We run a group of hotels and want a robot that carries small orders from reception to guests' rooms by itself. Staff load it, it rides the lift, and the guest takes the goods out at the door.

1. We need 2,000 robots a year.
2. It carries up to 10 kg. A box 220 mm wide, 220 mm deep and 230 mm high must go in and out upright, and 2 litres of spilt drink must stay in the compartment.
3. It turns on the spot within a circle of 560 mm. Nothing may reach beyond that circle, also while goods are handed over. Height is at most 1,100 mm, mass at most 55 kg empty.
4. Our buildings have lift sills 12 mm high, lift gaps of 35 mm and ramps of 7 degrees. It crosses all of them fully loaded.
5. It travels at 1.2 m/s or more on the level, and stops within 0.6 m from its top speed, fully loaded.
6. It works 8 hours on one charge, at an average draw of 60 W, between -10 and 50 °C.
7. It charges at our docks, which stand in heated rooms. Their two long, level electrodes lie 88 and 114 mm above the floor and give 6 A to a 24 V battery.
8. The compartment opens by itself within 4 seconds, never presses a caught hand with more than 60 N, and stays locked without power.
9. An emergency stop to ISO 13850 sits between 800 and 1,000 mm above the floor. Staff must be able to push the robot away when it is stopped or switched off.
10. It notices people, furniture and glass doors ahead, and people and furniture at both sides. It calls our lifts by 433 MHz radio, and guests use it by screen and voice.
11. House technicians change the battery with hand tools, without removing the body covers above the base.

The designer's answer:

**What the floor asks of the wheels**

1. Loads. I plan for 47 kg empty, so 57 kg or 559 N laden. A 7 degree ramp pulls back with 559 × sin 7° = 68 N. Stopping and climbing depend on grip, so the load on the driven tyres matters more than motor power.

2. Two drive wheels stand on the body's own axis, in a round body of 500 mm. Wheels set 120 mm off centre would swing the far side through a 740 mm circle, and the limit is 560.

3. Six casters carry the body, in rows 120 and 176 mm from the middle. A 65 mm caster sinks 5 mm into a 35 mm gap. The rows are 56 mm apart, so one is over the gap while its neighbours carry. With four casters, both front ones would drop together.

4. Each drive wheel slides on two upright posts, 14 mm up and 12 mm down. Fixed wheels fail at the foot of a ramp, where the casters bridge the hollow and leave the wheels 11 mm in the air. A trailing arm fits, but with a pivot 82 mm high and an arm of 100 mm, 70 N of braking shifts the wheel's load by 57 N, half of what it carries. Upright posts keep thrust out of it.

5. Four springs of 2.5 N/mm, pressed 16 mm, give 160 N. The two wheel units, 3.8 kg each, weigh 75 N more, so the tyres carry 235 N and grip with 141 N at friction 0.6. At the foot of the ramp 125 N remains, or 75 N of grip against 68 N. More preload would unload the casters and let the body tilt sooner.

6. Hub motors with 165 mm tyres need no gearbox. The ramp asks 68 × 0.0825 / 2 = 2.8 N m of each, against 5 rated and 12 peak. At 174 rpm they run 1.5 m/s. Spring-applied brakes of 6 N m give 145 N at the floor, just above the grip.

**A frame that leaves the scanner its view**

7. The laser scanner looks out of a recess that runs round the whole travel side, 246 to 287 mm up. Posts at the rim would cast shadows in it, so three folded steel channels behind the scanner carry everything above. The cables rise there too.

8. Below are a 5 mm steel base plate and a 3 mm deck, with the battery between them, low down. Above the channels come the electronics plate, the shelf under the compartment and the head plate, joined by 20 × 20 aluminium posts.

9. A depth camera looks down at 45 degrees for what lies under the scan. Two twin ultrasonic units face forward for glass, which a laser can miss.

**A door that stays inside the circle**

10. The door is a curved shell that turns about the body's axis and parks between the liner and the side and rear covers. A hinged door would swing out of the circle. A door that drops needs its own height of 335 mm, and from the sill to the electronics plate there are 296.

11. A worm gearmotor of 15 rpm drives it through a belt, 16 to 48 teeth: 30 degrees a second, so 88 degrees take 2.9 s. A friction limiter slips at 2 N m, which is 6 N m at the door. That is 30 N at the skin and 53 N at the brow, where the door's shoulder comes within 114 mm of the axis.

12. A spring throws a bolt behind a tooth of the door's arm, so the lock needs no power.

13. The liner is a closed tub, 62 mm deep up to the sill. It holds almost 4 litres.

**Stopping it, and pushing it away**

14. The stop button sits in a yellow well 909 mm up, inside the outline of the skirt. One contact drops the drive relay and the brakes, the other opens the driver's stop input. The drives stay dead until a reset on the screen.

15. A latching switch in the skirt lifts both brakes straight from the battery and cuts the drives, so staff can push the robot but it can't drive off.

**Power and leads**

16. The battery is a 25.6 V, 20 Ah lithium iron phosphate pack, 512 Wh. The controller parks at 10% so that the brakes can still be lifted.

17. Nickel-plated brass contacts reach 253 mm from the axis, 3 to 5 mm ahead of the skirt, so the dock's electrodes meet them first.

18. Motor leads loop inside the cradle to follow the wheels. The leads to cap and rear covers have loops, so these can stand off before they are unplugged.

**Making, at 2,000 a year**

- Covers, liner, door, light ring and door track: injection moulded. Thermoforming would need trimming and separate fixings; moulding brings bosses, laps and interlocking fingers along. The body covers part at the sides, where the body is widest, so each half draws straight off. Body covers are ABS, skirts PC-ABS, door and ring PC, track acetal.
- Plates and single brackets: laser cut and folded, with no tool to pay off. The base plate is thick enough to tap; in 3 mm sheets, threads over M3 are press nuts.
- Cover brackets: one shape used 20 times, so 40,000 a year, which suits a progressive die.
- Cradle: folded first, then its four post seats are reamed in one jig, since they set both wheels in line.
- Wheel sliders milled; door spindle and hub turned; guide posts turned, then ground to 11.8 mm.
- Bought: motors, casters, bushes, bearings, belt, battery, sensors, computer, radios.

**Assembly**

1. Casters under the base plate.
2. Posts into the cradle, wheels on their sliders onto the posts, cradle under the plate.
3. Servo driver, power board, battery, charging contacts.
4. Springs, then the deck with channels and light ring, then the scanner.
5. Electronics plate, scanner trim, computer and control board.
6. Shelf, liner, head plate with door drive, door, belt and bolt.
7. Cap with screen and stop button, screwed from below.
8. Front covers, screwed from the open back, then rear covers, then skirts.

For a new battery, the door side's skirt, the acetal block behind its middle and one bar come off, and the pack slides out. Two of that skirt's screws face the floor 38 mm up and need a short angled key.

**Check against the brief**

- Volume: the processes chosen suit 2,000 a year, 8 a working day; assembly time has to be worked out.
- Box: met. The tub gives it 245 × 245 mm. Lifted over the sill, it clears the lowest screw head in the ceiling by 23 mm. Payload 10 kg: to be tested. Spill: met standing and on a ramp, where 2 litres rise to some 50 of the 62 mm, to be tested under way.
- Circle: met, 507 mm over the contacts, also with the door open. Height: met, 970 mm, or some 1,010 mm with the larger pack. Mass: met at 47 kg, or 49.5 kg with that pack, to be weighed.
- Sill of 12 mm: missed from a standstill, otherwise to be tested, and the weakest point. The leading caster lifts the two behind it off the floor, so it carries about half of the casters' 324 N and needs some 200 N, more than the 141 N of grip. The drive wheel itself needs friction of 0.61 from a standstill, so sills must be taken with a run-up; a slippery floor will stop it, so larger casters and drive wheels have to be worked out. Once halted against a sill, the robot gives a spoken warning, as no sensor looks behind it, creeps back and comes again at 0.5 m/s: that brings 57 × 0.5² / 2 = 7.1 J, and lifting the leading caster's load takes 162 × 0.012 = 1.9 J. As the robot also backs out of every dock, a sensor on the door side must be added.
- Gap and ramp: to be tested; the figures above allow both, though with the larger pack the ramp asks 71 N of the 75 N of grip. That leaves 4 N for the casters' rolling drag, so the springs must be calculated anew.
- Speed: met, 1.5 m/s. Stopping: 57 kg against 141 N takes 0.46 m on the level, or 0.48 m with the larger pack; to be tested, as it hangs on friction and on the brakes' delay: if that exceeds 0.08 s, top speed must come down.
- Eight hours: missed. Down to the 10% reserve, 461 Wh / 60 W = 7.7 hours, and at -10 °C, where such cells give some three quarters of their charge, 5.8. A 30 Ah pack is needed: 768 × 0.75 × 0.9 / 60 = 8.6 hours in the cold, to be tested, for 2.5 kg more. Ageing by over 7% undoes that, so the pack's size needs another sum.
- Temperature: to be tested; the heat inside the covers at 50 °C is still to be calculated. The pack must not be charged below 0 °C; it may reach the heated dock colder, so its own protection blocks the charge until the thermistor reads above 0 °C.
- Dock: heights met, contacts at 88 and 114 mm. Whether its charging voltage suits the pack must be asked of the hotels.
- Door: 3 s and 53 N by the limiter's setting, to be tested; set 14% high it reaches 60 N, so its tolerance must be specified closer. Locked without power: met, but opening it then means taking covers off.
- Stop: height met, 909 mm; ISO 13850 to be tested. Pushing by hand: missed once the battery's own protection has cut out, as the brakes then stay on; met otherwise. A lever at hand height that lifts them mechanically, only while held, and cuts the drives as well must take over from the latching switch, with which the robot could also roll off down a ramp. How it reaches two brakes that rise and fall with the wheels has to be worked out.
- Sensing, lift call, screen and voice: units fitted, to be tested. There is no bumper behind the sensors. A contact strip round the skirt, clear of the dock and its electrodes, must trip the stop circuit. It gives way by far less than the robot needs to stop, so near people the sensors must slow it first, to a speed still to be found by test.
- Battery change: met by layout, to be tried with a technician.
- Tipping: a steady push of at most 461 × 160 / 945 = 78 N near the top edge topples it forward when empty. That is the price of a narrow body and of the load that the tyres need. Casters must move out toward the 560 mm circle and ballast go in low; how much has to be worked out, as both make ramps harder.

**Next**

1. Draw these changes; the model that follows has none of them yet.
2. Hold its release until all of them are in, the larger pack too: on the same footprint it is 40 mm taller, so the deck and all above it must rise, and the wheels' posts, springs and buffers, which end at it, must change too.

design.py (build123d, millimetres) builds the pieces and their assembly, and ends with product, the parts list, where each made piece names the folder of its shop programs. Its other words: bodies: what moves as one, the first standing still; joins: how the copies of a body hold; joints: a tree, each at 0 in the pose drawn; after: joints that move first; stops: copies that meet at the end of a range; couples: gears, screws, belts and cables; rolls: how it runs on the floor; springs: their two ends; cables: drawn only; order: each copy with the way it comes from, and how far; show: about six seconds of the product at work; along: threaded on before the wire is fixed; in_place: wound, tied or threaded where it sits; carries: the load of its use; yearly: how many are made in a year; spec: the ratings, loads, sizes and flows of such a product; drives: what moves each axis; tools: tool points with their payload. Part 1 of 4:

FILE: design.py
"""Single-compartment hotel delivery robot. The door faces -y; it travels toward +y.
Angles round the body count from the middle of the door toward +x."""
from functools import cache
from math import asin, cos, degrees, hypot, radians, sin, sqrt, tan

from build123d import *


# Skin
WALL, REAR_WALL, SEAM, BOND, DRAFT = 3, 3.5, 0.5, 0.1, 1
CLEARANCE, BASE_R, BELLY_Z, HEM_R, SKIRT_SEAM = 25, 250, 130, 238, 1
RING_Z, RING_TOP, RING_R, RING_TOP_R, RING_WALL = 198, 226, 248, 244, 3.5
RING_INNER_R, RING_FOOT_R = 227, 213
BODY_R, FLARE_Z, FLARE_R = 213, 560, 1870
SILL_Z, PANEL_R, JAMB_R = 603, 210, 204
SCOOP, PANEL = (141, 270), (131, 211)  # half width and depth of the two half ellipses under the sill
SCOOP_STEP, SMILE_Z, SMILE_W, SMILE_CORNER = 1.5, 455, 156, 34
RECESS_Z, RECESS_TOP, RECESS_CORNER = 246, 287, 16
RECESS_BACK, RECESS_FLAT, RECESS_ANGLE = 120, 75, 35.5  # the walls of the scanner's blind sector
TAB_X, TAB_Z, TAB_W = 54, 268, 24
BEVEL_W, LIP_R, LIP_H, LIP_HALF = 9, 203, 15, 138
JAMB_LINE = [(44, 585), (45.6, 680), (46.3, 750), (47.2, 795), (49.8, 820), (56, 834), (66, 842), (78, 853), (94, 868)]  # (angle, z)
COLLAR_LINE = [(86, 860), (100, 873), (112, 882), (122, 873), (131, 847), (140, 804), (149, 758), (159, 730), (170, 718), (180, 715)]
POCKET_Y, POCKET_Z, POCKET_ROOF, POCKET_RAMP = 168, 868, 45, 29
POCKET_TOP_W, POCKET_LOW_W, CAMERA_SLOT, CAMERA_SLOT_Z = 166, 124, (112, 7), 885
NOTCH_X, NOTCH_Y, NOTCH_Z, HORN_Y = 56, 174, 898, 70
SONAR_X, SONAR_Z, SONAR_PITCH, SONAR_D, SONAR_HOLE = 31, 776, 27, 12, 13.6
SONAR_L, SONAR_TURN, SONAR_FOLD = 23.5, 8.5, 56  # each sensor looks straight out of the fascia, from a wing of its plate
SKIRT_HOLES, SKIRT_SLOTS, CONTACT = (60, 142), (88, 114), (26, 6)
SWITCH_Z, SWITCH_OVAL = 136, (36, 72)
SHELL_FINGERS, CHEEK_FINGERS, FINGER_STEP, FINGER_REACH, FINGER_PLAY = (330, 440, 570), (660, 745, 830), 14, 8, 0.3
CHEEK_RIB_Z = 715
APRON, APRON_Z, TONGUES = (56, 76), 510, [(47, 55.7), (76.3, 86)]  # the laps of the level seam, from angle to angle

# Cap
CAP_R, CAP_R_Z = 206, 830
CAP_FOOT_Z, CAP_PLAY = 824, 0.6
KEY_X, KEY_Y, KEY_Z, KEY_TOP, KEY_T = 190, -68, 826, 837, 2.1  # a rib of each cheek lies in a notch of the cap's foot
CAP_HEM = [(220, 921), (-42, 855.5), (-46, CAP_FOOT_Z), (-121, CAP_FOOT_Z), (-140, 765), (-220, 765)]  # (y, z)
CREASE_Y, CREASE_Z, RIM_SLOPE, DISH_SLOPE, SCREEN_SLOPE = 112, 956, 16.5, 15.5, 8.5
DISH_R, DISH_DEPTH, DISH_FLANK = 186, 8, 35
PLINTH_FRONT, PLINTH_W, PLINTH_BACK_W = -134, 254, 224
WINDOW, WINDOW_AT = (174, 120), -29
BROW_Y, PEAK, OPENING = -114, (92, -91), 43.8
GRILLE_D, GRILLE_PITCH, GRILLE_AT = 2, 5, (131, 104)
MIC_Y, MIC_R = -60, 34
PINHOLES = [(84, -40), (108, 112)]
WELL, WELL_ANGLE, WELL_Z, WELL_FLOOR, WELL_WALL, WELL_DRAFT = (72, 34), -108, 909, 190.5, 2, 3  # the stop button's well in the left flank
WELL_BRACKET_W, WELL_FOOT_R, WELL_FOOT_PITCH = 40, 150, 20

# Door and compartment
DOOR_R, DOOR_DRAFT, DOOR_Z, DOOR_TOP, DOOR_KNEE, DOOR_CROWN = 201.5, 0.6, 543, 878, 32, 5
DOOR_FLANGE, DOOR_HALF, DOOR_SWING = (84, 112), 46, 88
LINER_W, LINER_BACK, LINER_R, MAT_T = 245, 90, 190, 2
TRACK_H, TRACK_WALL, TRACK_PLAY, TRACK_FLARE, TRACK_HALF, TRACK_EAR, TRACK_PEG = 12, 2.5, 1.5, 1, 47, (189, 44.6), 4.5

# Levels of the frame
BASE_Z, BASE_T = 100, 5
DECK_T, PLATE_Z, PLATE_T, SHELF_Z, SHELF_T, HEAD_Z, HEAD_T = 3, 304, 3, 535, 3, 863, 3
BASE_TOP, DECK_Z = BASE_Z + BASE_T, RING_Z - DECK_T
PLATE_TOP, SHELF_TOP, HEAD_TOP = PLATE_Z + PLATE_T, SHELF_Z + SHELF_T, HEAD_Z + HEAD_T
LINER_TOP = HEAD_Z - 1.5

# Fixings of the covers
CLEAR = {3: 3.4, 4: 4.5, 5: 5.5, 6: 6.6}  # ISO 273 medium
WIDE = {3: 3.6, 4: 4.8, 5: 5.8, 6: 7}  # ISO 273 coarse, across bends and in mouldings
BOSS_D, PILOT_D, TAPPING_CLEAR = 8.4, 3.3, 5.2  # for 4.2 tapping screws
BRACKET_W, BRACKET_T, BRACKET_HOLE, BRACKET_LEG = 18, 2, 15, 23
STUD, SKIRT_DROP = {3: 6, 4: 6, 5: 8, 6: 10}, 60  # studs of the hexagon spacers; length of those that carry the skirt
HEM_Z = BASE_Z - SKIRT_DROP - BRACKET_T
SKIRT_BOSSES = [(x, -112, HEM_Z + BRACKET_HOLE) for x in (-200, 200)]
CHEEK_BOSSES = [(x, -66, SHELF_Z - BRACKET_HOLE) for x in (-183, 183)]
SHELL_BOSSES = [(x, -108, SHELF_Z - BRACKET_HOLE) for x in (-165, 165)] + [(x, -138, PLATE_TOP + BRACKET_HOLE) for x in (-154, 154)]
BLOCK_Y, STRAP_Y, SENSOR_Y = 234, -186, 175.5
PANEL_BOSSES, SMILE_BOSSES, SCOOP_BOSSES = ([(x, STRAP_Y, z) for x in (-w, w)] for w, z in ((60, 505), (28, 428), (60, 324)))
FASCIA_BOSSES, REAR_BOSSES = ([(x, SENSOR_Y, z) for x in (-70, 70)] for z in (SONAR_Z, 695))
TAB_SEATS = [(x, RECESS_BACK + WALL, TAB_Z) for x in (-TAB_X, TAB_X)]
TAB_WASHER = (4.3, 12, 1)  # ISO 7093: it spans the slot in a tab of the rear shell
CARRIER_LIFT, CARRIER_T, CAP_LIFT = 18, 6, 50
CARRIER_FEET = [(146, -64), (148, 62), (104, 150), (-104, 150), (-88, 106)]  # outside the liner and the door's sweep
CARRIER_Z = HEAD_TOP + CARRIER_LIFT
CARRIER_TOP = CARRIER_Z + CARRIER_T
CAP_BOSSES = [(side * x, y, CARRIER_TOP + lift) for x, y, lift in ((118, 136, CAP_LIFT), (160, -10, 0), (95, -52, 0)) for side in (-1, 1)]
BAR_X, BAR_YS, BAR_DROP = 101, (42, 124), 16.3
TABLET, GASKET_T = (188, 132, 9), 1
TABLET_PLUGS = {"computer": (-82, 56), "left": (-84, -10), "right": (84, -10), "microphones": (0, -16)}
LINER_PEGS, LINER_PEG = [(x, y) for x in (-95, 95) for y in (-115, 60)], (5, 7)
DOOR_SCREWS = [(97, angle) for angle in (-33, -11, 11, 33)]
RING_SCREWS = [(side * x, y) for x, y in ((24, -211), (150, -150), (211, -24)) for side in (-1, 1)]
PRESS_NUT, NUT_HOLE, NUT_COLLAR = {3: (5.5, 3), 4: (7, 3.2), 5: (8, 4)}, {3: 4.5, 4: 5.5, 5: 6.5}, 1.8  # flats and height; the hole for the knurled collar
TRIM_SCREWS = [(side * x, y) for side in (-1, 1) for x, y in ((84, 101), (192, 25))]

# Running gear
# Each drive wheel slides by itself on two upright posts, so thrust and braking do not change its load. The body stands on six casters,
# as far out as they can swivel inside the skirt; while one crosses a lift's gap, its neighbours carry.
WHEEL_D, WHEEL_W, WHEEL_X, AXLE_D, AXLE_FLATS, AXLE_END, AXLE_BORE = 165, 42, 190, 17, 14, 125, 9
STATOR_D, STATOR_W, RIM_D, BRAKE_D, BRAKE_L = 105, 22, 124, 84, 16
SLIDER, SLIDER_X, SLIDER_Z, SLIDER_NOTCH = (25, 100, 100), 139, 51, (52, 25)
CLAMP, CLAMP_SCREW_Y = (25, 50, 10), 16
GUIDE_D, GUIDE_PITCH, GUIDE_PILOT, BUSH_D, BUSH_L, BUSH_FLANGE = 12, 78, (8, 2.5), 14, 11, (20, 1)  # the pilot is h7 in H7
GUIDE_PLAY = 0.2  # ground off the posts: the bushes close as they are pressed in, and the pitches of slider and cradle differ
RISE, DROOP = 14, 12  # a 12 mm sill under one wheel; the foot of a 7 degree ramp takes 11 of droop
GUIDE_THREAD, GUIDE_WASHER, CRADLE_WASHER = (12, 16), (5.3, 15, 1.2), (5.3, 10, 1)  # ISO 7093, ISO 7089
BUFFER_D, REBOUND_BORE, REBOUND_T = 20, 11.5, 3  # the rebound buffer is stretched over its post
CRADLE_T, CRADLE_W, CRADLE_WALL_L, CRADLE_HOLES, CRADLE_WINDOW = 3, 113, 210, (180, 142), (170, 72)
SPRING_D, SPRING_WIRE, SPRING_COILS, SPRING_FREE = 18, 1.8, 10, 59
CASTER_D, CASTER_W, CASTER_TRAIL, CASTER_HEAD, CASTER_HOLES, CASTER_TOP_T = 65, 40, 16, 40, (52, 36), 3.5
CASTERS = [(-137, -120), (0, -176), (137, -120)]  # those of the door half
END_THREAD, END_DRILL = 15, 19
BASE_PLATE_R, DECK_R, PLATE_R, SHELF_R, HEAD_R = 244, 243.5, 210, 205.5, 168
AXLE_Z, SLIDER_SIDE, SLIDER_TOP = WHEEL_D / 2, SLIDER_X + SLIDER[0] / 2, SLIDER_Z + SLIDER[2]
CRADLE_TOP, SPRING_Z, BUFFER_H = SLIDER_Z - BUSH_FLANGE[1] - DROOP - REBOUND_T, SLIDER_TOP + BUSH_FLANGE[1], DECK_Z - SLIDER_TOP - RISE
CRADLE_Z, GUIDE_L = CRADLE_TOP - CRADLE_T, DECK_Z - CRADLE_TOP

# Frame and electrics
COLUMNS = [(side * x, y) for x, y in ((175, -106), (115, 72), (112, 170)) for side in (-1, 1)]
WHEEL_ROOM, MOTOR_WAY, MOTOR_WAY_AT = 90, 20, (94, 38)
LEAD_NOTCH_X, LEAD_NOTCH_W, LEAD_BEND_X = 80, 20, 105  # a motor's leads rise into this notch of the base plate as the bump buffer gives
BATTERY, BATTERY_Y, BATTERY_PLUGS = (240, 160, 80), -92, {"power": (-80, 50), "gauge": (-50, 61)}  # (x, z) on the face toward the door
STRAP_T, STRAP_HALF, STRAP_W, STRAP_SCREWS = 2, 145, 50, (272, 28)
BATTERY_BAR, BATTERY_PAD, BATTERY_PAD_X, BATTERY_STOP_X = (270, 28), (40, 24, 5), 92, 60  # the bar between its screws, and its height
BATTERY_FACE = BATTERY_Y - BATTERY[1] / 2
BATTERY_BAR_Y = BATTERY_FACE - 0.7 * BATTERY_PAD[2]
PEDESTAL_W, PEDESTAL_T, PEDESTAL_FLANGE, PEDESTAL_HOLES, PEDESTAL_WAY = 130, 3, 29, [(-45, 102), (45, 102)], 226
POST, LOWER_POSTS, UPPER_POSTS = 20, [(-135, -85), (135, -85), (-80, 165), (80, 165)], [(-143, -45), (143, -45), (-108, 110), (108, 110)]
WAY, RISER_AT, SHELF_WAY_AT, HEAD_WAY_AT, ROUND_WAY = (96, 24), (0, 74), (-32, 126), (-75, 126), 30
SCANNER_Y, SCANNER_W, SCANNER_H, SCANNER_HOLES, SCANNER_LIFT, SCANNER_FEET = 192, 50, 70, 40, 15, (84, 24, (0, 188))
DRIVER, DRIVER_HOLES = (150, 97, 31), (140, 82, (0, 64))
DRIVER_PLUGS = {name: (25 * k, -20) for k, name in enumerate(("left", "supply", "stop", "bus", "right"), -2)}
POWER_BOARD, POWER_HOLES, POWER_PROPS = (180, 92), (168, 80, (0, 162)), [(0, 40), (13.5, -20)]  # the props take the push on plugs and fuses
CONTROL_BOARD, CONTROL_HOLES = (120, 74), (108, 62, (0, 155))
BOARD_T, BOARD_LIFT, SOCKET_H = 1.6, 10, 5
POWER_PLUGS = {"battery": (-52, -18), "drives": (-52, 18), "charger": (-25, -39), "control": (30.5, -39), "computer": (50, -38), "stop": (28, 39), "switch": (50, 38), "driver": (10, 39),
               "release": (68, 39), "left brake": (78, -7), "right brake": (78, -20)}
CONTROL_PLUGS = {"sonar": (-41, -30), "ends": (-24, -30), "lamp": (-9, -30), "motor": (7, -30), "radio": (-41, 30), "computer": (-24, 30), "drives": (-7, 30), "ring": (12, 30), "supply": (33, 30),
                 "gauge": (26, -30), "bolt": (42, -30)}
COMPUTER, COMPUTER_HOLES, FAN, FAN_HOLES = (120, 120, 45), (132, 70, (0, -22)), (60, 15), 50
RADIO, RADIO_HOLES, RADIO_AT = (48, 84, 24), 96, (118, 62)
BLOCK, CONTACT_PROUD, CONTACT_SCREWS = (66, 8, 106), 3, 14  # the dock's two long electrodes meet the contacts ahead of the skirt
CONTACT_L = BASE_R + CONTACT_PROUD - BLOCK_Y
SWITCH_X, SWITCH_PITCH, SWITCH_D, SWITCH_FLAT, SWITCH_DEPTH, SWITCH_PLUG = 238, 34, 16, 7, 22, 16  # IEC 60947-5-1, 16 mm
STOP_HEAD = (26, 18)  # stands proud of the cap by its 4 of travel, 41 inside the skirt; the well leaves 23 each side for finger and thumb
CLIP, CLIP_T, CLIP_ZS = (16, 14), 1.5, (660, 760)  # the eye of a cable clip
SPEAKER, SPEAKER_AT, LAMP = (30, 40, 12), (146, -34), (90, 14, 5)
SMALL_WAY, LAMP_WAY_AT, FORK_WAY_AT = 10, (-64, 78), (72, 105)
FLAT_T, PAD_T = 3, 4

# Door drive
ARM_T, ARM_R, ARM_HALF, ARM_TAIL, TAIL_R = 3, 108, 40, 104, 101
LOCK, LOCK_X, LOCK_HOLES = (40, 20, 15), 130, (24, 32)
BOLT_D, BOLT_L, BOLT_BITE, BOLT_STROKE, BOLT_PLAY = 8, 52, 6, 7, 1.5
SPINDLE_D, SPINDLE_FOOT, SPINDLE_PILOT, DOOR_BEARING = 10, (20, 5), (8.5, 2), (10, 19, 5)  # 6800
PILOT_WASHER = (6.4, 17, 3)  # DIN 7349: it spans the hole of the spindle's pilot under the head plate
HUB_D, HUB_FLANGE, HUB_H, HUB_PCD, BEARING_GAP = 26, (46, 4), 22, 36, 9
BELT_PITCH, BELT_W, DOOR_TEETH, MOTOR_TEETH, PULLEY_W = 5, 9, 48, 16, 13  # HTD 5M
MOTOR_Y, MOTOR_HOLES, MOTOR_SHAFT, BELT_SLACK, BELT_TAKE_UP = 130, (40, 28), 8, 9, 1.5
MOTOR_PLUG, SLIP_D, SLIP_DISC, SET_SCREW_DROP = (80, -4, -41), 14, 28, 5.5
FORK_R, FORK_HOLES, FORK_PLUG, STOP_R, STOP_D = 62, 19, (21, 0, 4), 97, 10
CAMERA, CAMERA_BACK, CAMERA_HOLES, CAMERA_FEET, CAMERA_WEB, CAMERA_PLUG = (90, 25, 25), (163, 905), 45, [(-36, 134), (36, 134)], 150, -38
HUB_SEAT = DOOR_BEARING[1] - 0.01  # M7
ARM_Z = DOOR_TOP - WALL - ARM_T
PULLEY_Z = ARM_Z + ARM_T + HUB_FLANGE[1]
BEARING_ZS = (ARM_Z + 1, ARM_Z + 1 + DOOR_BEARING[2] + BEARING_GAP)
SPINDLE_H = BEARING_ZS[1] + DOOR_BEARING[2] + 0.2 - HEAD_TOP
ARM_ENDS = [(ARM_TAIL, 1), (-ARM_HALF - DOOR_SWING, -1)]  # where the arm's edges stand, shut and open, and which way they face
NOTCH_FEET = [(x, NOTCH_Y - WALL - BRACKET_HOLE) for x in (-NOTCH_X, NOTCH_X)]


def around(r, angle, z=0):
    """A point at a radius from the body's axis."""
    return Vector(r * sin(radians(angle)), -r * cos(radians(angle)), z)


def both(points):
    """Points of the door half and their twins on the sensor half."""
    return list(points) + [(-x, -y) for x, y in points]


def flare(z, inset=0):
    """(r, z) on the body's skin."""
    return (BODY_R + FLARE_R - sqrt(FLARE_R ** 2 - max(FLARE_Z - z, 0) ** 2) - inset, z)


def head(z, inset=0):
    """(r, z) on the cone of cap and fascia."""
    return (CAP_R - (z - CAP_R_Z) * tan(radians(DRAFT)) - inset, z)


def figure(*points):
    """A face bounded by lines; a list of three points is an arc, and a third number rounds that corner."""
    runs = [p if isinstance(p, list) else [p[:2]] for p in points]
    with BuildSketch() as sketch:
        with BuildLine():
            for run, following in zip(runs, runs[1:] + runs[:1]):
                if len(run) == 3:
                    ThreePointArc(*run)
                if (Vector(run[-1]) - Vector(following[0])).length > 1e-6:
                    Line(run[-1], following[0])
        make_face()
        for p in points:
            if isinstance(p, tuple) and len(p) == 3:
                fillet(sketch.vertices().sort_by_distance(p[:2])[0], p[2])
    face = sketch.face()
    return face if face.normal_at().Z > 0 else -face


def turned(*points, start=0, end=360):
    """A profile of (r, z) revolved about z between two angles."""
    with BuildPart() as body:
        with BuildSketch(Plane((0, 0, 0), around(1, start), around(1, start - 90))):
            add(figure(*points))
        revolve(axis=Axis.Z, revolution_arc=end - start)
    return body.part


def prism(face, plane, start, end, taper=0):
    """A flat shape extruded between two offsets of a plane."""
    with BuildPart() as body:
        with BuildSketch(plane.offset(start)):
            add(face)
        extrude(amount=end - start, taper=taper)
    return body.part


def across(*points, half=300):
    """An outline of (y, z) extruded through the width of the robot."""
    return prism(figure(*points), Plane.YZ, -half, half)


def block(x0, x1, y0, y1, z0, z1):
    return Solid.make_box(x1 - x0, y1 - y0, z1 - z0, Plane((x0, y0, z0)))


def pin(at, way, d, length, draft=0.0):
    """A round pin from a point; a positive draft widens it on its way."""
    plane = Plane(at, z_dir=way)
    if draft:
        return Solid.make_cone(d / 2, d / 2 + length * tan(radians(draft)), length, plane)
    return Solid.make_cylinder(d / 2, length, plane)


def bosses(points, way, inside, d=BOSS_D, bore=PILOT_D):
    """Screw bosses from their seats to the wall, cored down to it; inside(inset) is the body under the skin."""
    root, floor = inside(WALL / 2), inside(WALL + 0.7)
    return [(pin(p, way, d, 60, 0.6) & root) - (pin(p, way, bore + 0.1, 60, -0.55) & floor) for p in points]


def stations(line, count=48):
    """Stations along a line on the skin: for each the point on the body's axis at its height, the way out of the body and the way across the line."""
    path = Edge.make_spline([Vector(BODY_R * radians(angle), z) for angle, z in line])
    for k in range(count + 1):
        at, way = path @ (k / count), path % (k / count)
        angle = degrees(at.X / BODY_R)
        yield Vector(0, 0, at.Y), around(1, angle), around(-way.Y, angle + 90, way.X)


def trimmed(body, line, first, second, upper=False):
    """What lies below (or above) the ruled face that two (offset, radius) points sweep along a line on the skin."""
    rails = [[at + out * r + side * u for at, out, side in stations(line)] for u, r in (first, second)]
    knife = Face.make_surface_from_curves(*(Edge.make_spline(rail, parameters=list(range(len(rail)))) for rail in rails))
    return max(body.split(knife, Keep.ALL), key=lambda part: part.center().Z * (1 if upper else -1))


def bevel(line, inner, seat):
    """The chamfered edging that runs along a line on the skin, in to the radius inner(z)."""
    with BuildPart() as edging:
        sections = []
        for at, out, side in stations(line):
            r = inner(at.Z)
            corners = [(BOND, BODY_R), (BEVEL_W, r + 1.5), (BEVEL_W - 2.5, r), (BOND, max(BODY_R - seat, r + 1))]
            sections.append(Face(Wire.make_polygon([at + out * radius + side * u for u, radius in corners])))
        loft(sections)
    return edging.part


def rib(z, r, half):
    """A level stiffening rib inside the door half of a wall of radius r."""
    return turned((r - 2, z - 1.05), (r - 2, z + 1.05), (r - 8, z + 0.65), (r - 8, z - 0.65), start=-half, end=half)


def grid(width, depth, centre=(0, 0)):
    """The four corners of a hole pattern."""
    return [(centre[0] + i * width / 2, centre[1] + k * depth / 2) for i in (-1, 1) for k in (-1, 1)]


def feet(fixings):
    """Where the brackets behind these screws are fixed to their plate."""
    return [(x, y + BRACKET_HOLE) for x, y, _ in fixings]


def holes(d, points):
    """Cuts round holes in the open sketch. Tapped holes are drawn at the thread's diameter."""
    with Locations(*[tuple(p)[:2] for p in points]):
        Circle(d / 2, mode=Mode.SUBTRACT)


def folded(path, t, half):
    """Sheet along a middle line of (y, z), bent at an inside radius of one thickness and extruded along x."""
    points = [Vector(p) for p in path]
    ways = [(b - a).normalized() for a, b in zip(points, points[1:])]
    sides = {1: [], -1: []}
    for p, before, after in zip(points, ways[:1] + ways, ways + ways[-1:]):
        mitre, turn = Vector(0, 0, 1).cross(before + after) / (1 + before.dot(after)), before.cross(after).Z
        for side, outline in sides.items():
            corner = tuple(p + mitre * side * t / 2)[:2]
            outline.append((*corner, t if turn * side > 0 else 2 * t) if abs(turn) > 1e-6 else corner)
    return across(*sides[-1], *sides[1][::-1], half=half)


def sleeve(bore, outside, length, start=0):
    with BuildPart() as ring:
        with BuildSketch(Plane.XY.offset(start)):
            Circle(outside / 2)
            Circle(bore / 2, mode=Mode.SUBTRACT)
        extrude(amount=length)
    return ring.part


def tapped(at, way, d, pitch, depth, drilled):
    """The room of a blind tapped hole: the thread, the tap drill under it and the drill's point."""
    core = (d - pitch) / 2
    return turned((0, 0), (d / 2, 0), (d / 2, depth), (core, depth), (core, drilled), (0, drilled + 0.6 * core)).moved(Plane(at, z_dir=way).location)


# Skin

COLLAR = COLLAR_LINE + [(360 - angle, z) for angle, z in COLLAR_LINE[-2::-1]]
DISH_PLANE, SCREEN_PLANE = (Plane((0, CREASE_Y, CREASE_Z), (1, 0, 0), (0, -sin(radians(slope)), cos(radians(slope)))) for slope in (DISH_SLOPE, SCREEN_SLOPE))
DOOR_HALF_PLANE, SENSOR_HALF_PLANE = Plane.XZ.offset(SEAM / 2), Plane.ZX.offset(SEAM / 2)
SONAR_SEAT = SONAR_X - SONAR_L * sin(radians(SONAR_TURN))
SONARS = [Pos(side * SONAR_SEAT, SENSOR_Y + (SONAR_FOLD - SONAR_SEAT) * tan(radians(SONAR_TURN)), SONAR_Z) * Rot(0, 0, 180 - side * SONAR_TURN) * Rot(90, 0, 0) for side in (-1, 1)]
TRANSDUCERS = [sonar * Pos(k * SONAR_PITCH / 2, 0) for sonar in SONARS for k in (1, -1)]
STOP_PLACE = Plane(around(WELL_FLOOR, WELL_ANGLE, WELL_Z), around(1, WELL_ANGLE - 90), around(1, WELL_ANGLE)).location
WELL_PLACE = STOP_PLACE * Rot(0, 0, -DISH_SLOPE)  # the oval follows the rim


def skirt_body(inset, past=0):
    """The barrel of the skirt."""
    def at(z):
        r, end = (HEM_R, CLEARANCE) if z < BELLY_Z else (RING_R, RING_Z)
        return (BASE_R - (BASE_R - r) * ((z - BELLY_Z) / (end - BELLY_Z)) ** 2 - inset, z)
    low, high = CLEARANCE - past, RING_Z - SEAM + past
    return turned((0, low), [at(low), at((low + BELLY_Z) / 2), at(BELLY_Z)], [at(BELLY_Z), at((BELLY_Z + high) / 2), at(high)], (0, high), start=180, end=540)


def switch_oval(side, grown=0):
    with BuildPart() as oval:
        with BuildSketch(Plane.YZ.offset(side * 230)):
            with Locations((0, SWITCH_Z)):
                SlotOverall(SWITCH_OVAL[1] + 2 * grown, SWITCH_OVAL[0] + 2 * grown, rotation=90)
        extrude(amount=side * 30)
    return oval.part


def skirt(side):
    """Half of the skirt, with half of the switch opening at the seam on one side."""
    with BuildPart() as half:
        add(skirt_body(0))
        add(skirt_body(WALL, 1), mode=Mode.SUBTRACT)
        split(bisect_by=Plane.XZ.offset(SKIRT_SEAM / 2))
        add(bosses(SKIRT_BOSSES, (0, -1, 0), skirt_body))
        add(rib(162, BASE_R - 0.5, 72))
        for z in SKIRT_HOLES:
            add(pin((0, -BLOCK_Y, z), (0, -1, 0), 14, 30, DRAFT) & skirt_body(WALL / 2))
            add(pin((0, -BLOCK_Y - WALL, z), (0, -1, 0), 9, 30, DRAFT), mode=Mode.SUBTRACT)
            add(pin((0, -BLOCK_Y, z), (0, -1, 0), WIDE[4], WALL), mode=Mode.SUBTRACT)
        with BuildSketch(Plane.XZ.offset(BLOCK_Y)):
            with Locations(*[(0, z) for z in SKIRT_SLOTS]):
                SlotOverall(CONTACT[0] + 2, CONTACT[1] + 1.5)
        extrude(amount=30, mode=Mode.SUBTRACT)
        add(switch_oval(side), mode=Mode.SUBTRACT)
    return half.part


def make_front_skirt():
    return skirt(1)


def make_rear_skirt():
    return skirt(-1)


def make_light_ring():
    """Half of the opal ring: a channel over the LED strip, with a foot inside."""
    w, lean = RING_WALL, 0.8
    with BuildPart() as ring:
        add(turned((RING_R, RING_Z), (RING_TOP_R, RING_TOP, 1.5), (RING_INNER_R + lean, RING_TOP, 4), (RING_INNER_R, RING_Z + w, 1), (RING_FOOT_R, RING_Z + w),
                   (RING_FOOT_R - 0.2, RING_Z), (RING_INNER_R + w, RING_Z, 4), (RING_INNER_R + w + lean, RING_TOP - w, 1), (RING_TOP_R - w + 0.5, RING_TOP - w, 1),
                   (RING_R - w, RING_Z), start=-89.95, end=89.95))
        add([pin((x, y, RING_Z), (0, 0, 1), 13, w, -2) for x, y in RING_SCREWS])
        with Locations(*[(x, y, RING_Z) for x, y in RING_SCREWS]):
            Hole(TAPPING_CLEAR / 2, 2 * w)
        add(prism(figure((-237, -3), (237, -3), (237, 1), (-237, 1)), Plane.XY, RING_Z, RING_TOP - w - 2), mode=Mode.SUBTRACT)  # way for the strip's lead
    return ring.part


def trunk(inset, low=RING_TOP - 20, high=930, seam=180):
    """The flared body under the skin."""
    return turned((0, low), [flare(low, inset), flare((low + FLARE_Z) / 2, inset), flare(FLARE_Z, inset)], flare(high, inset), (0, high), start=seam, end=seam + 360)


def half_ellipse(size, grown=0):
    """The U under the sill, through the door side."""
    with BuildPart() as shape:
        with BuildSketch(Plane.XZ.offset(60)):
            with Locations((0, SILL_Z)):
                Ellipse(size[0] + grown, size[1] + grown)
        extrude(amount=200)
    return shape.part


@cache
def scooped(inset):
    """The body with the U-shaped scoop: a flank from the flared skin in to the upright panel."""
    rails = [[], []]
    for k in range(25):
        turn = radians(-102 + 8.5 * k)
        (xo, zo), (xi, zi) = ((a * sin(turn), SILL_Z - b * cos(turn)) for a, b in ((SCOOP[0] + inset / 3, SCOOP[1] + inset), PANEL))
        outer = Vector(xo, -sqrt(flare(zo, inset + SCOOP_STEP)[0] ** 2 - xo ** 2), zo)
        inner = Vector(xi, -sqrt((PANEL_R - inset) ** 2 - xi ** 2), zi)
        rails[0].append(outer)
        rails[1].append(inner + (inner - outer) * 0.4)
    flank = Face.make_surface_from_curves(*(Edge.make_spline(rail, parameters=list(range(25))) for rail in rails))
    with BuildPart() as body:
        add(trunk(inset, high=SILL_Z + 25))
        add(Solid.extrude(flank, (0, -60, 0)), mode=Mode.SUBTRACT)
    return body.part


def tongue(start, end):
    """The lap that stands up behind a cheek."""
    r = BODY_R - WALL - BOND
    return turned((r + 1, SILL_Z - 12), (r + 1, SILL_Z - SEAM), (r, SILL_Z - SEAM), (r, SILL_Z + 14), (r - 1.6, SILL_Z + 14), (r - 1.6, SILL_Z - 4), start=start, end=end)


def finger(z, neighbour):
    """A level rib that reaches across the right side seam and lies behind the next cover's wall; those of the two covers alternate."""
    skin, seam = flare(z)[0], -SEAM / 2
    inner, outer = skin - 8, skin - neighbour - FINGER_PLAY
    plan = figure((inner - 1.2, -60), (skin, -60), (skin, seam), (outer, seam), (outer - 0.1, FINGER_REACH - 3), (outer - 1.8, FINGER_REACH), (inner, FINGER_REACH))
    return prism(plan, Plane.XY, z - 2, z + 2) & across((-60, z - 1.4), (FINGER_REACH, z - 0.75), (FINGER_REACH, z + 0.75), (-60, z + 1.4)) & trunk(WALL / 2)


def fingers(levels, neighbour):
    right = [finger(z, neighbour) for z in levels]
    return right + [one.mirror(Plane.YZ) for one in right]


def make_front_shell():
    with BuildPart() as shell:
        add(scooped(0))
        add(scooped(WALL), mode=Mode.SUBTRACT)
        add(block(-300, 300, -300, -SEAM / 2, RING_TOP + SEAM, SILL_Z - SEAM), mode=Mode.INTERSECT)
        add(half_ellipse(PANEL), mode=Mode.SUBTRACT)
        add([lap for start, end in TONGUES for lap in (tongue(start, end), tongue(-end, -start))])
        add(fingers(SHELL_FINGERS, REAR_WALL))
        add(bosses(SHELL_BOSSES + SCOOP_BOSSES, (0, -1, 0), trunk))
        add(rib(262, flare(262)[0], 72))
    return shell.part


def panel_body(inset):
    return turned((0, 360), (PANEL_R - inset, 360), (PANEL_R - inset, SILL_Z), (0, SILL_Z), start=180, end=540)


def smile_outline(grown):
    """All that lies under the arch of the smile."""
    w, top, r = SMILE_W / 2 + grown, SMILE_Z + grown, SMILE_CORNER + grown
    return prism(figure((-w, 370), (w, 370), (w, top, r), (-w, top, r)), Plane.XZ, 50, 260)


def make_u_panel():
    with BuildPart() as panel:
        add(panel_body(0))
        add(panel_body(WALL), mode=Mode.SUBTRACT)
        add(half_ellipse(PANEL, -SEAM), mode=Mode.INTERSECT)
        add(smile_outline(2 * SEAM), mode=Mode.SUBTRACT)
        add(bosses(PANEL_BOSSES, (0, -1, 0), panel_body))
    return panel.part


def smile_body(inset):
    return panel_body(inset + 1)


def make_smile_insert():
    with BuildPart() as insert:
        add(smile_body(0))
        add(smile_body(WALL), mode=Mode.SUBTRACT)
        add(half_ellipse(PANEL, -2 * SEAM), mode=Mode.INTERSECT)
        add(smile_outline(0), mode=Mode.INTERSECT)
        add(bosses(SMILE_BOSSES, (0, -1, 0), smile_body))
    return insert.part


def apron_body(inset):
    return pin((0, 0, APRON_Z - 60), (0, 0, 1), 2 * (BODY_R - WALL - BOND - inset), SILL_Z - APRON_Z + 120)


@cache
def make_right_cheek():
    """The skin beside the door, above the level seam: screwed to the shelf by its apron, keyed into the cap and interlocked with the rear shell."""
    wall = turned((BODY_R - WALL, SILL_Z + SEAM), (BODY_R, SILL_Z + SEAM), (BODY_R, 990), (BODY_R - WALL, 990), start=40, end=90)
    with BuildPart() as cheek:
        add(trimmed(wall, JAMB_LINE, (0, BODY_R - 8), (0, BODY_R + 5)))
        split(bisect_by=DOOR_HALF_PLANE)
        root, tip, z = BODY_R - WALL + 0.5, CAP_R - WALL, CAP_FOOT_Z - 2 * CAP_PLAY
        ledge = turned((root, z - 2.1), (root, z), (tip, z - 0.4), (tip, z - 1.7), start=50, end=76)
        add(ledge & block(around(root, 55).X, 300, -300, 0, 800, 900))  # catches the cap when a guest leans on it
        r, low = BODY_R - WALL - BOND, SILL_Z + SEAM
        apron = turned((r - WALL, APRON_Z), (r, APRON_Z), (r, low), (r + 1, low), (r + 1, low + 14), (r - WALL, low + 2), start=APRON[0], end=APRON[1])
        x, y, _ = around(r, APRON[0] + 0.2)
        add(apron - prism(figure((x - 10, y - 10), (x - 0.3, y - 10), (x + 0.3, y + 10), (x - 10, y + 10)), Plane.XY, low - 1, low + 20))
        add(rib(CHEEK_RIB_Z, BODY_R, 86) & block(around(BODY_R, 50).X, 300, -300, 0, 600, 900))
        add(bosses(CHEEK_BOSSES[1:], (0, -1, 0), apron_body))
        key = figure((KEY_X - KEY_T / 2, KEY_Z), (KEY_X + KEY_T / 2, KEY_Z), (KEY_X + KEY_T / 2, KEY_TOP), (KEY_X - KEY_T / 2, KEY_TOP))
        add(prism(key, Plane.XZ, -KEY_Y, 30 - KEY_Y, -0.6) & trunk(WALL / 2))
        add([finger(z, REAR_WALL) for z in CHEEK_FINGERS])
    return cheek.part


def make_left_cheek():
    with BuildPart() as cheek:
        add(make_right_cheek())
        mirror(about=Plane.YZ, mode=Mode.REPLACE)
    return cheek.part


def head_cone(inset, low=700, high=990, seam=0):
    return turned((0, low), head(low, inset), head(high, inset), (0, high), start=seam, end=seam + 360)


def above_hem(drop=0):
    """All that lies above the cap's lower edge."""
    return across(*[(y + drop, z - drop) for y, z in CAP_HEM], (-220, 1000), (220, 1000))


def cap_room(play):
    """The room that the cap takes in its neighbours."""
    return head_cone(-play) & above_hem(2 * play)


def make_door_surround():
    """The white edging of both cheeks, joined by the outer lip of the sill."""
    with BuildPart() as surround:
        add(bevel(JAMB_LINE, lambda z: JAMB_R, 6.5))
        add(block(0, 300, -300, -SEAM / 2, SILL_Z, 900), mode=Mode.INTERSECT)
        add(cap_room(CAP_PLAY), mode=Mode.SUBTRACT)
        mirror(about=Plane.YZ)
        r = PANEL_R - WALL - BOND
        lip = turned((LIP_R, SILL_Z - LIP_H), (r, SILL_Z - LIP_H + 0.05), (r, SILL_Z + LIP_H), (LIP_R, SILL_Z + LIP_H), start=-OPENING, end=OPENING)
        above = turned((195, SILL_Z), (215, SILL_Z - 1), (215, SILL_Z + 20), (195, SILL_Z + 20), start=-60, end=60)
        add(lip - (above & block(-LIP_HALF, LIP_HALF, -300, 0, 500, 700)))
    return surround.part


def blind_sector(shift=0):
    """In plan, what lies behind the walls of the scanner recess."""
    y = RECESS_BACK + shift
    far = y - (300 - RECESS_FLAT) * tan(radians(RECESS_ANGLE))
    return figure((-300, -300), (300, -300), (300, far), (RECESS_FLAT, y), (-RECESS_FLAT, y), (-300, far))


def rear_body(inset):
    """The body all round, above the roof of the scanner recess."""
    roof = Plane((0, 0, RECESS_TOP + inset), z_dir=(0, -sin(radians(DRAFT)), cos(radians(DRAFT))))
    with BuildPart() as body:
        add(trunk(inset, seam=0))
        split(bisect_by=roof)
    return body.part


def make_rear_shell():
    low = RECESS_TOP - RECESS_CORNER
    with BuildPart() as shell:
        add(rear_body(0))
        add(rear_body(REAR_WALL), mode=Mode.SUBTRACT)
        add(prism(blind_sector(), Plane.XY, low, PLATE_Z) & trunk(REAR_WALL + 0.2, seam=0), mode=Mode.SUBTRACT)
        corner = across((0, low), [(1.5, low), (6.2, low + 11.5), (RECESS_CORNER + 1.5, RECESS_TOP + 0.6)], (RECESS_CORNER + 1.5, RECESS_TOP + 2), (0, RECESS_TOP + 2))
        add((trunk(0, seam=0) - trunk(WALL, seam=0)) & corner)
        split(bisect_by=SENSOR_HALF_PLANE)
        add(trimmed(shell.part, COLLAR, (BOND - SEAM, BODY_R - 8), (BOND - SEAM, BODY_R + 5)), mode=Mode.REPLACE)
        for x in (-TAB_X, TAB_X):
            w, top = TAB_W / 2, RECESS_TOP + 4
            add(prism(figure((x - w + 1, TAB_Z - 9, 3), (x + w - 1, TAB_Z - 9, 3), (x + w, top), (x - w, top)), Plane.XZ, -RECESS_BACK - WALL, -RECESS_BACK))
        with BuildSketch(Plane.XZ.offset(-RECESS_BACK)):  # slots let the shell grow with heat
            with Locations((-TAB_X, TAB_Z), (TAB_X, TAB_Z)):
                SlotOverall(TAPPING_CLEAR + 3, TAPPING_CLEAR, rotation=90)
        extrude(amount=-WALL, mode=Mode.SUBTRACT)
        add([one.rotate(Axis.Z, 180) for one in fingers([z + FINGER_STEP for z in SHELL_FINGERS + CHEEK_FINGERS], WALL)])
        add(bosses(REAR_BOSSES, (0, 1, 0), rear_body))
        add([rib(z, flare(z)[0], 72).rotate(Axis.Z, 180) for z in (400, 500, 640)])
    return shell.part


def camera_pocket(grown):
    """The V-shaped pocket under the depth camera: a roof, a ramp and two splayed sides."""
    roof, ramp, reach = radians(POCKET_ROOF), radians(POCKET_RAMP), 48
    y, z = POCKET_Y - 1.25 * grown, POCKET_Z + 0.17 * grown
    vee = across((y, z, 5 + grown), (y + reach, z - reach / tan(ramp)), (y + reach, z + reach / tan(roof)))
    top, low = POCKET_TOP_W / 2 + grown, POCKET_LOW_W / 2 + grown
    with BuildPart() as pocket:
        for depth, splay in ((150, -12), (220, 7)):
            with BuildSketch(Plane.XZ.offset(-depth)):
                add(figure((-low - splay + 3, 780), (low + splay - 3, 780), (top + splay + 5, 925), (-top - splay - 5, 925)))
        loft(ruled=True)
        add(vee, mode=Mode.INTERSECT)
        fillet([e for e in pocket.edges() if abs(e.center().X) > 30 and e.center().Y < y + reach - 1], 4 + grown)
    return pocket.part


def between_crests(grown=0):
    """In plan, the lane between the two highest points of the collar, drafted."""
    crest = around(BODY_R - 0.5 + grown, COLLAR_LINE[2][0])
    near, far = (crest.X + (crest.Y - y) * tan(radians(2 * DRAFT)) for y in (0, 300))
    return prism(figure((-near, 0), (near, 0), (far, 300), (-far, 300)), Plane.XY, 600, 990)


def horn_room(play):
    """The cap's room, carried down behind the two horns of the fascia."""
    return cap_room(play) + (head_cone(-play) & block(-300, 300, -5, HORN_Y + play, 700, 990))


def make_fascia():
    """The shield on the sensor side, with its edging."""
    wall = turned(head(700, WALL), head(700), head(990), head(990, WALL), start=112, end=248)
    with BuildPart() as fascia:
        add(trimmed(wall, COLLAR, (BEVEL_W - 3.5, 195), (BEVEL_W - 3.5, 215), upper=True))
        add(bevel(COLLAR, lambda z: head(z, 2)[0], 9))
        r = BODY_R - REAR_WALL - 0.3
        add([turned((CAP_R - 1, 856), (r, 856.2), (r, 867), (CAP_R - 1, 867), start=a, end=a + 3) for a in (90, 267)])  # hooks the horns behind the rear shell
        add(horn_room(CAP_PLAY), mode=Mode.SUBTRACT)
        split(bisect_by=SENSOR_HALF_PLANE)
        crest = around(BODY_R, *COLLAR_LINE[2])
        add(across((0, 850), (crest.Y, 850), (crest.Y, crest.Z), (0, crest.Z + 2.5)) & between_crests(), mode=Mode.SUBTRACT)  # relief for the mould's core
        add(camera_pocket(WALL) & head_cone(WALL / 2))
        add([pin((x, NOTCH_Y - WALL, NOTCH_Z), (0, 1, 0), 12.5, 30, DRAFT) & head_cone(WALL / 3) for x in (-NOTCH_X, NOTCH_X)])
        add(camera_pocket(0), mode=Mode.SUBTRACT)
        for x in (-NOTCH_X, NOTCH_X):
            add(pin((x, NOTCH_Y, NOTCH_Z), (0, 1, 0), 8.4, 30, DRAFT), mode=Mode.SUBTRACT)
            add(pin((x, NOTCH_Y - WALL - 4, NOTCH_Z), (0, 1, 0), WIDE[4], WALL + 4), mode=Mode.SUBTRACT)
        with BuildSketch(Plane.XZ.offset(-POCKET_Y)):
            with Locations((0, CAMERA_SLOT_Z)):
                SlotOverall(*CAMERA_SLOT)
            with Locations(*[((place * Pos(0, 0, SONAR_L - 1)).position.X, SONAR_Z) for place in TRANSDUCERS]):
                Circle(SONAR_HOLE / 2)
        extrude(amount=-60, mode=Mode.SUBTRACT)
        with BuildSketch(Plane.XZ.offset(-POCKET_Y)):
            with Locations((-SONAR_X, SONAR_Z), (SONAR_X, SONAR_Z)):
                SlotCenterToCenter(SONAR_PITCH, SONAR_D + 8)
        add(extrude(amount=-60, mode=Mode.PRIVATE) - head_cone(0.8), mode=Mode.SUBTRACT)
        add(bosses(FASCIA_BOSSES, (0, 1, 0), head_cone))
    return fascia.part


def recess_wall(shift):
    """The blind sector above the floor of the recess, drafted: a positive shift gives the face that shows."""
    low, high = RECESS_Z - WALL, RECESS_TOP - SEAM
    with BuildPart() as body:
        for z, lean in ((low, 0), (high, 0.55 if shift <= 0 else -0.55)):
            with BuildSketch(Plane.XY.offset(z)):
                add(blind_sector(shift + lean + SEAM))
        loft(ruled=True)
    return body.part


def make_scanner_trim():
    """Floor, lip and back wall of the scanner recess."""
    low = RING_TOP + SEAM
    with BuildPart() as trim:
        add(turned((0, RECESS_Z), (*flare(RECESS_Z), 5), flare(low), flare(low, WALL), (*flare(RECESS_Z - WALL, WALL), 2), (0, RECESS_Z - WALL)))
        add((recess_wall(WALL + 0.4) - recess_wall(0)) & trunk(WALL + SEAM, RECESS_Z - 2, seam=0))
        split(bisect_by=SENSOR_HALF_PLANE)
        add(prism(blind_sector(-24), Plane.XY, low, RECESS_TOP), mode=Mode.SUBTRACT)
        add(block(-RECESS_FLAT + 2, RECESS_FLAT - 2, 0, RECESS_BACK + 0.4, low, RECESS_TOP), mode=Mode.SUBTRACT)
        for x in (-TAB_X, TAB_X):
            w = TAB_W / 2 + 1
            add(prism(figure((x - w + 1, TAB_Z - 10), (x + w - 1, TAB_Z - 10), (x + w, RECESS_TOP), (x - w, RECESS_TOP)), Plane.XZ, -130, -110), mode=Mode.SUBTRACT)
        with BuildSketch(Plane.XY.offset(RECESS_Z - WALL)):
            with Locations((0, SCANNER_Y + SCANNER_W / 2 + 4)):  # open behind the scanner, so that the trim slides off
                RectangleRounded(SCANNER_W + 10, 2.5 * SCANNER_W, 3, align=(Align.CENTER, Align.MAX))
        extrude(amount=RECESS_TOP - RECESS_Z + WALL, taper=-DRAFT, mode=Mode.SUBTRACT)
        with BuildSketch(Plane.XY.offset(RECESS_Z)):
            with Locations(*TRIM_SCREWS):
                Circle(TAPPING_CLEAR / 2)
        extrude(amount=-WALL, mode=Mode.SUBTRACT)
    return trim.part


def dish(grown):
    """The horseshoe hollow round the screen's plinth, between the raised rim and the lips of the door opening."""
    slope = cos(radians(DISH_SLOPE))
    middle = -CREASE_Y / slope - DISH_DEPTH * tan(radians(DISH_SLOPE))
    edge = around(CAP_R + 20, OPENING)
    floor = DISH_PLANE.offset(-DISH_DEPTH - grown)
    with BuildPart() as hollow:
        with BuildSketch(floor) as plan:
            with Locations((0, middle)):
                SlotOverall(2 * DISH_R / slope, 2 * DISH_R, rotation=90)
            add(figure((-PLINTH_W / 2, PLINTH_FRONT, 26), (PLINTH_W / 2, PLINTH_FRONT, 26), (PLINTH_BACK_W / 2, 90), (-PLINTH_BACK_W / 2, 90)), mode=Mode.SUBTRACT)
            for side in (-1, 1):
                inner, outer = Vector(side * (PEAK[0] + 4), middle + (PEAK[1] - 10) / slope), Vector(side * (edge.X - 4), middle + (edge.Y - 4) / slope)
                SlotCenterPoint((inner + outer) / 2, inner, 46, mode=Mode.SUBTRACT)
            fillet([v for v in plan.vertices() if is_corner(plan.face(), v)], 14)
            if grown:
                offset(amount=grown * tan(radians(45 - DISH_FLANK / 2)))
        extrude(amount=26 + grown)
        draft([f for f in hollow.faces() if abs(f.normal_at().dot(floor.z_dir)) < 0.1], floor, -DISH_FLANK)
        fillet(hollow.faces().sort_by(Axis(floor.origin, floor.z_dir))[0].edges(), 8 + grown)
    return hollow.part


def is_corner(face, vertex):
    ways = [e.tangent_at(k) for e in face.edges() for k in (0, 1) if (e @ k - Vector(vertex)).length < 1e-4]
    return abs(ways[0].dot(ways[1])) < 0.99


@cache
def cap_body(inset):
    """The cap as a solid: sloping rim, dish and plinth."""
    top = lambda y, slope: (y, CREASE_Z - inset / cos(radians(SCREEN_SLOPE)) + (y - CREASE_Y) * tan(radians(slope)))
    with BuildPart() as body:
        add(head_cone(inset, 740))
        add(across((-220, 700), (220, 700), top(220, SCREEN_SLOPE), (*top(CREASE_Y, SCREEN_SLOPE), 30), top(-220, RIM_SLOPE)), mode=Mode.INTERSECT)
        fillet([e for e in body.edges() if e.geom_type != GeomType.LINE and e.center().Z > 800], 5 - inset)
        add(block(-138, 138, -28, CREASE_Y + 10, 880, 990).split(SCREEN_PLANE.offset(-inset), Keep.BOTTOM))
        hollow = dish(inset)
        solid = body.part
        add(hollow, mode=Mode.SUBTRACT)
        if not inset:
            fillet([e for e in body.edges() if solid.shell().distance_to(e @ 0.5) < 0.01 and hollow.shell().distance_to(e @ 0.5) < 0.01], 5)
    return body.part


def door_opening(grown=0):
    """The cut in the cap, in plan: a brow between two peaks, and two slanted edges out to the jambs."""
    with BuildPart() as opening:
        for z, lean in ((740, 0), (920, 1.8)):
            g = grown + lean
            jamb, peak = around(CAP_R, OPENING), Vector(*PEAK)
            far = jamb + (jamb - peak) * 0.5
            with BuildSketch(Plane.XY.offset(z)) as plan:
                add(figure([(-peak.X, peak.Y), (0, BROW_Y), (peak.X, peak.Y)], (far.X, far.Y), (far.X, -260), (-far.X, -260), (-far.X, far.Y)))
                fillet(plan.vertices().group_by(Axis.Y)[-1], 16)
                offset(amount=g - 0.5, kind=Kind.INTERSECTION)
        loft(ruled=True)
    return opening.part


def bar_level(y):
    """The height of the seat of a screen bar."""
    return round(CREASE_Z + (y - CREASE_Y) * tan(radians(SCREEN_SLOPE)) - BAR_DROP, 1)


def cap_holes():
    """Two loudspeaker grilles that thin out toward the door, the seven holes of the microphones, and two pinholes on the right."""
    grille = [(GRILLE_AT[0] + GRILLE_PITCH * i, GRILLE_AT[1] - GRILLE_PITCH * k) for i in range(7) for k in range(16) if k < 10 or (2 * i + k * k) % 5 < 2]
    grille = [(side * x, y) for x, y in grille if hypot(x, y) < DISH_R - 11 for side in (-1, 1)]
    return grille + PINHOLES + [(0, MIC_Y)] + [(MIC_R * cos(radians(a)), MIC_Y + MIC_R * sin(radians(a))) for a in range(0, 360, 60)]


def key_notches(grown=0):
    """The two notches in the cap's foot that take the ribs of the cheeks."""
    w, low, top = KEY_T / 2 + CAP_PLAY + grown, CAP_FOOT_Z - 1, KEY_TOP + 2 * CAP_PLAY + grown
    return [prism(figure((x - w - 0.4, low), (x + w + 0.4, low), (x + w, top), (x - w, top)), Plane.XZ, -KEY_Y - 10, 30 - KEY_Y) for x in (-KEY_X, KEY_X)]


def well_room(grown=0):
    """The drafted oval round the stop button, from the floor of its well outward."""
    with BuildPart() as room:
        for z in (-grown, STOP_HEAD[1]):
            spread = 2 * (grown + (z - CAP_R + WELL_FLOOR) * tan(radians(WELL_DRAFT)))
            with BuildSketch(Plane.XY.offset(z)):
                SlotOverall(WELL[0] + spread, WELL[1] + spread)
        loft(ruled=True)
        fillet(room.faces().sort_by(Axis.Z)[0].edges(), 2 + grown)
    return room.part

def well_window(grown=0, reach=10):
    """The well's mouth, carried through the cap's flank along x, the way of the mould's slide."""
    with BuildPart() as window:
        with BuildSketch(Plane(Pos(2 * WALL, 0, 0) * WELL_PLACE * Pos(0, 0, CAP_R - WELL_FLOOR - 2 * WALL))):
            SlotOverall(WELL[0] + 2 * grown, WELL[1] + 2 * grown)
        extrude(amount=2 * WALL + reach, dir=(-1, 0, 0))
    return window.part


def inside_cap(play):
    """The room inside the cap's flank, as the well sees it."""
    return head_cone(WALL + play).moved(WELL_PLACE.inverse())


def make_stop_well():
    """The yellow cup behind the cap's window; the button clamps it to its bracket"""
    with BuildPart() as well:
        add(well_room(WELL_WALL))
        add(well_room(), mode=Mode.SUBTRACT)
        add(inside_cap(CAP_PLAY), mode=Mode.INTERSECT)
        add(switch_barrel(0.2).rotate(Axis.Z, DISH_SLOPE), mode=Mode.SUBTRACT)
    return well.part


def make_top_cap():
    with BuildPart() as cap:
        add(cap_body(0))
        add(cap_body(WALL), mode=Mode.SUBTRACT)
        add(above_hem(), mode=Mode.INTERSECT)
        add(door_opening(), mode=Mode.SUBTRACT)
        with BuildSketch(SCREEN_PLANE.offset(1)):
            with Locations((0, WINDOW_AT)):
                RectangleRounded(WINDOW[0] + 2, WINDOW[1] + 2, 3)
        extrude(amount=-WALL - 2, taper=15, mode=Mode.SUBTRACT)
        add([pin((x, y, 880), (0, 0, 1), GRILLE_D, 80) for x, y in cap_holes()], mode=Mode.SUBTRACT)
        add(key_notches(), mode=Mode.SUBTRACT)
        add(well_window(), mode=Mode.SUBTRACT)
        add(bosses(CAP_BOSSES, (0, 0, 1), cap_body, 10, 4.95))  # for M4 heat-set inserts
        add(bosses([(x, y, bar_level(y)) for y in BAR_YS for x in (-BAR_X, BAR_X)], (0, 0, 1), cap_body))
    return cap.part


def door_profile(inset, low=DOOR_Z):
    """From the lower edge over the knee to the flat flange."""
    shoulder = DOOR_TOP - (DOOR_R - DOOR_FLANGE[1]) * tan(radians(DOOR_CROWN))
    r = lambda z: DOOR_R - (z - DOOR_Z) * tan(radians(DOOR_DRAFT)) - inset
    return [(r(low), low), (r(shoulder), shoulder - inset, DOOR_KNEE - inset), (DOOR_FLANGE[1], DOOR_TOP - inset), (DOOR_FLANGE[0], DOOR_TOP - inset)]


def make_door():
    with BuildPart() as door:
        add(turned(*door_profile(0), *door_profile(WALL)[::-1], start=-DOOR_HALF, end=DOOR_HALF))
        with Locations(*[around(r, angle, DOOR_TOP) for r, angle in DOOR_SCREWS]):
            Hole(CLEAR[4] / 2, WALL + 1)
    return door.part


def liner_body(inset, top=LINER_TOP):
    """The tub of the compartment; inset 0 is its outside."""
    low, lean = SHELF_TOP + inset, (top - SHELF_TOP - inset) * tan(radians(DRAFT))
    with BuildPart() as body:
        for z, g in ((low, WALL - inset), (top, WALL - inset + lean)):
            w, back = LINER_W / 2 + g, LINER_BACK + g
            with BuildSketch(Plane.XY.offset(z)):
                add(figure((-w, -240), (w, -240), (w, back), (-w, back)))
        loft(ruled=True)
        r = LINER_R + WALL - inset
        add(turned((0, low), (r, low), (r + lean, top), (0, top), start=180, end=540), mode=Mode.INTERSECT)
        fillet([e for e in body.edges() if low + 1 < e.center().Z < top - 1 and e.center().Y > 0], 18 - inset)
        fillet([e for e in body.edges() if e.center().Z < low + 1], 6 - inset)
    return body.part


def liner_mouth(grown=0):
    """What is open above the inner lip of the sill, under the door."""
    r = LINER_R - 1 - grown
    return turned((r, SILL_Z - grown), (260, SILL_Z - grown), (260, HEAD_Z + 60), (150, HEAD_Z + 60), (150, HEAD_Z + 2), (r - 3, HEAD_Z - 1 - grown, 24), start=-80, end=80)


def make_liner():
    """A closed tub that holds a spill; four pegs under it pass through the shelf."""
    with BuildPart() as liner:
        add(liner_body(0))
        add(liner_body(WALL, HEAD_Z + 5), mode=Mode.SUBTRACT)
        add(liner_mouth(), mode=Mode.SUBTRACT)
        r, length = LINER_PEG[0] / 2, LINER_PEG[1]
        peg = turned((0, 0), (r, 0), (r, 1 - length), (r - 1, -length), (0, -length))
        with Locations(*[(x, y, SHELF_TOP) for x, y in LINER_PEGS]):
            add(peg)
    return liner.part


def make_door_track():
    """A channel for the door's lower edge, with a flared mouth and an ear at each end, and a peg in the middle"""
    inner, outer, w, lean = DOOR_R - WALL - TRACK_PLAY, DOOR_R + TRACK_PLAY, TRACK_WALL, 0.15
    with BuildPart() as track:
        add(turned((inner - w, 0), (outer + w, 0), (outer + w - lean, TRACK_H), (outer + lean + 0.6, TRACK_H), (outer + lean, TRACK_H - 1), (outer, WALL), (inner, WALL),
                   (inner - lean, TRACK_H - 1), (inner - lean - 0.6, TRACK_H), (inner - w + lean, TRACK_H), start=-TRACK_HALF + 0.2, end=TRACK_HALF - 0.2))
        for side in (-1, 1):
            with BuildSketch(Plane.XY.rotated((0, 0, side * TRACK_EAR[1]))):
                add(figure((-5.5, 1 - inner), (5.5, 1 - inner), (5.5, 5.5 - TRACK_EAR[0], 5), (-5.5, 5.5 - TRACK_EAR[0], 5)))
                with Locations((0, -TRACK_EAR[0])):
                    Circle(TAPPING_CLEAR / 2, mode=Mode.SUBTRACT)
            extrude(amount=WALL)
            with BuildSketch(Plane.XY.offset(WALL).rotated((0, 0, side * TRACK_HALF))):
                add(figure((0, TRACK_FLARE - inner), (0, -TRACK_FLARE - outer), (-side * 10, 1 - outer), (-side * 10, -1 - inner)))
            extrude(amount=TRACK_H, taper=-DRAFT, mode=Mode.SUBTRACT)
        add(pin((0, -(inner + outer) / 2, 0), (0, 0, -1), TRACK_PEG, 2.5, -3))
    return track.part



CASTER_SCREWS = [p for at in both(CASTERS) for p in grid(*CASTER_HOLES, at)]
SLIDERS, GUIDES, CRADLE_SCREWS = [(-SLIDER_X, 0), (SLIDER_X, 0)], grid(2 * SLIDER_X, GUIDE_PITCH), grid(*CRADLE_HOLES)
MOTOR_WAYS = [(side * MOTOR_WAY_AT[0], MOTOR_WAY_AT[1]) for side in (-1, 1)]
BLOCK_FIXINGS = [(side * (BLOCK[0] - BRACKET_W) / 2, BLOCK[1] - BLOCK_Y, BASE_Z - BRACKET_HOLE) for side in (-1, 1)]
BATTERY_FIXINGS = [(side * BATTERY_BAR[0] / 2, BATTERY_BAR_Y, BASE_TOP + BRACKET_HOLE) for side in (-1, 1)]
BATTERY_STOPS = [(side * BATTERY_STOP_X, BATTERY_FACE + BATTERY[1], BASE_TOP + BRACKET_HOLE) for side in (-1, 1)]
HEM_SCREWS, BLOCK_FEET = both(feet(SKIRT_BOSSES)), both(feet(BLOCK_FIXINGS))
BATTERY_FEET = feet(BATTERY_FIXINGS + BATTERY_STOPS) + grid(*STRAP_SCREWS, (0, BATTERY_Y))
SWITCH_SCREWS = [(RING_SCREWS[-1][0], side * RING_SCREWS[-1][1]) for side in (1, -1)]
SWITCHES = [Plane((SWITCH_X, 0, SWITCH_Z + k * SWITCH_PITCH / 2), (0, 1, 0), (1, 0, 0)).location for k in (1, -1)]
RING_NUTS = [p for p in both(RING_SCREWS) if p not in SWITCH_SCREWS]
DECK_NUTS = RING_NUTS + TRIM_SCREWS + grid(*SCANNER_FEET)
PEDESTAL_TURNS = (0, 120, 240)
PEDESTAL_SCREWS = [tuple(Vector(p).rotate(Axis.Z, turn))[:2] for turn in PEDESTAL_TURNS for p in PEDESTAL_HOLES]
RADIO_SCREWS = grid(2 * RADIO_AT[0], RADIO_HOLES, (0, RADIO_AT[1]))
TRACK_TURNS = (0, -2 * TRACK_HALF)
TRACK_SCREWS = [tuple(around(TRACK_EAR[0], turn + side * TRACK_EAR[1]))[:2] for turn in TRACK_TURNS for side in (-1, 1)]
SHELF_FEET, PLATE_FEET = feet(SHELL_BOSSES[:2] + CHEEK_BOSSES), feet(SHELL_BOSSES[2:])
FORKS = [Location(around(FORK_R, angle, HEAD_TOP), (0, 0, angle + 90 - 90 * way)) for angle, way in ARM_ENDS]
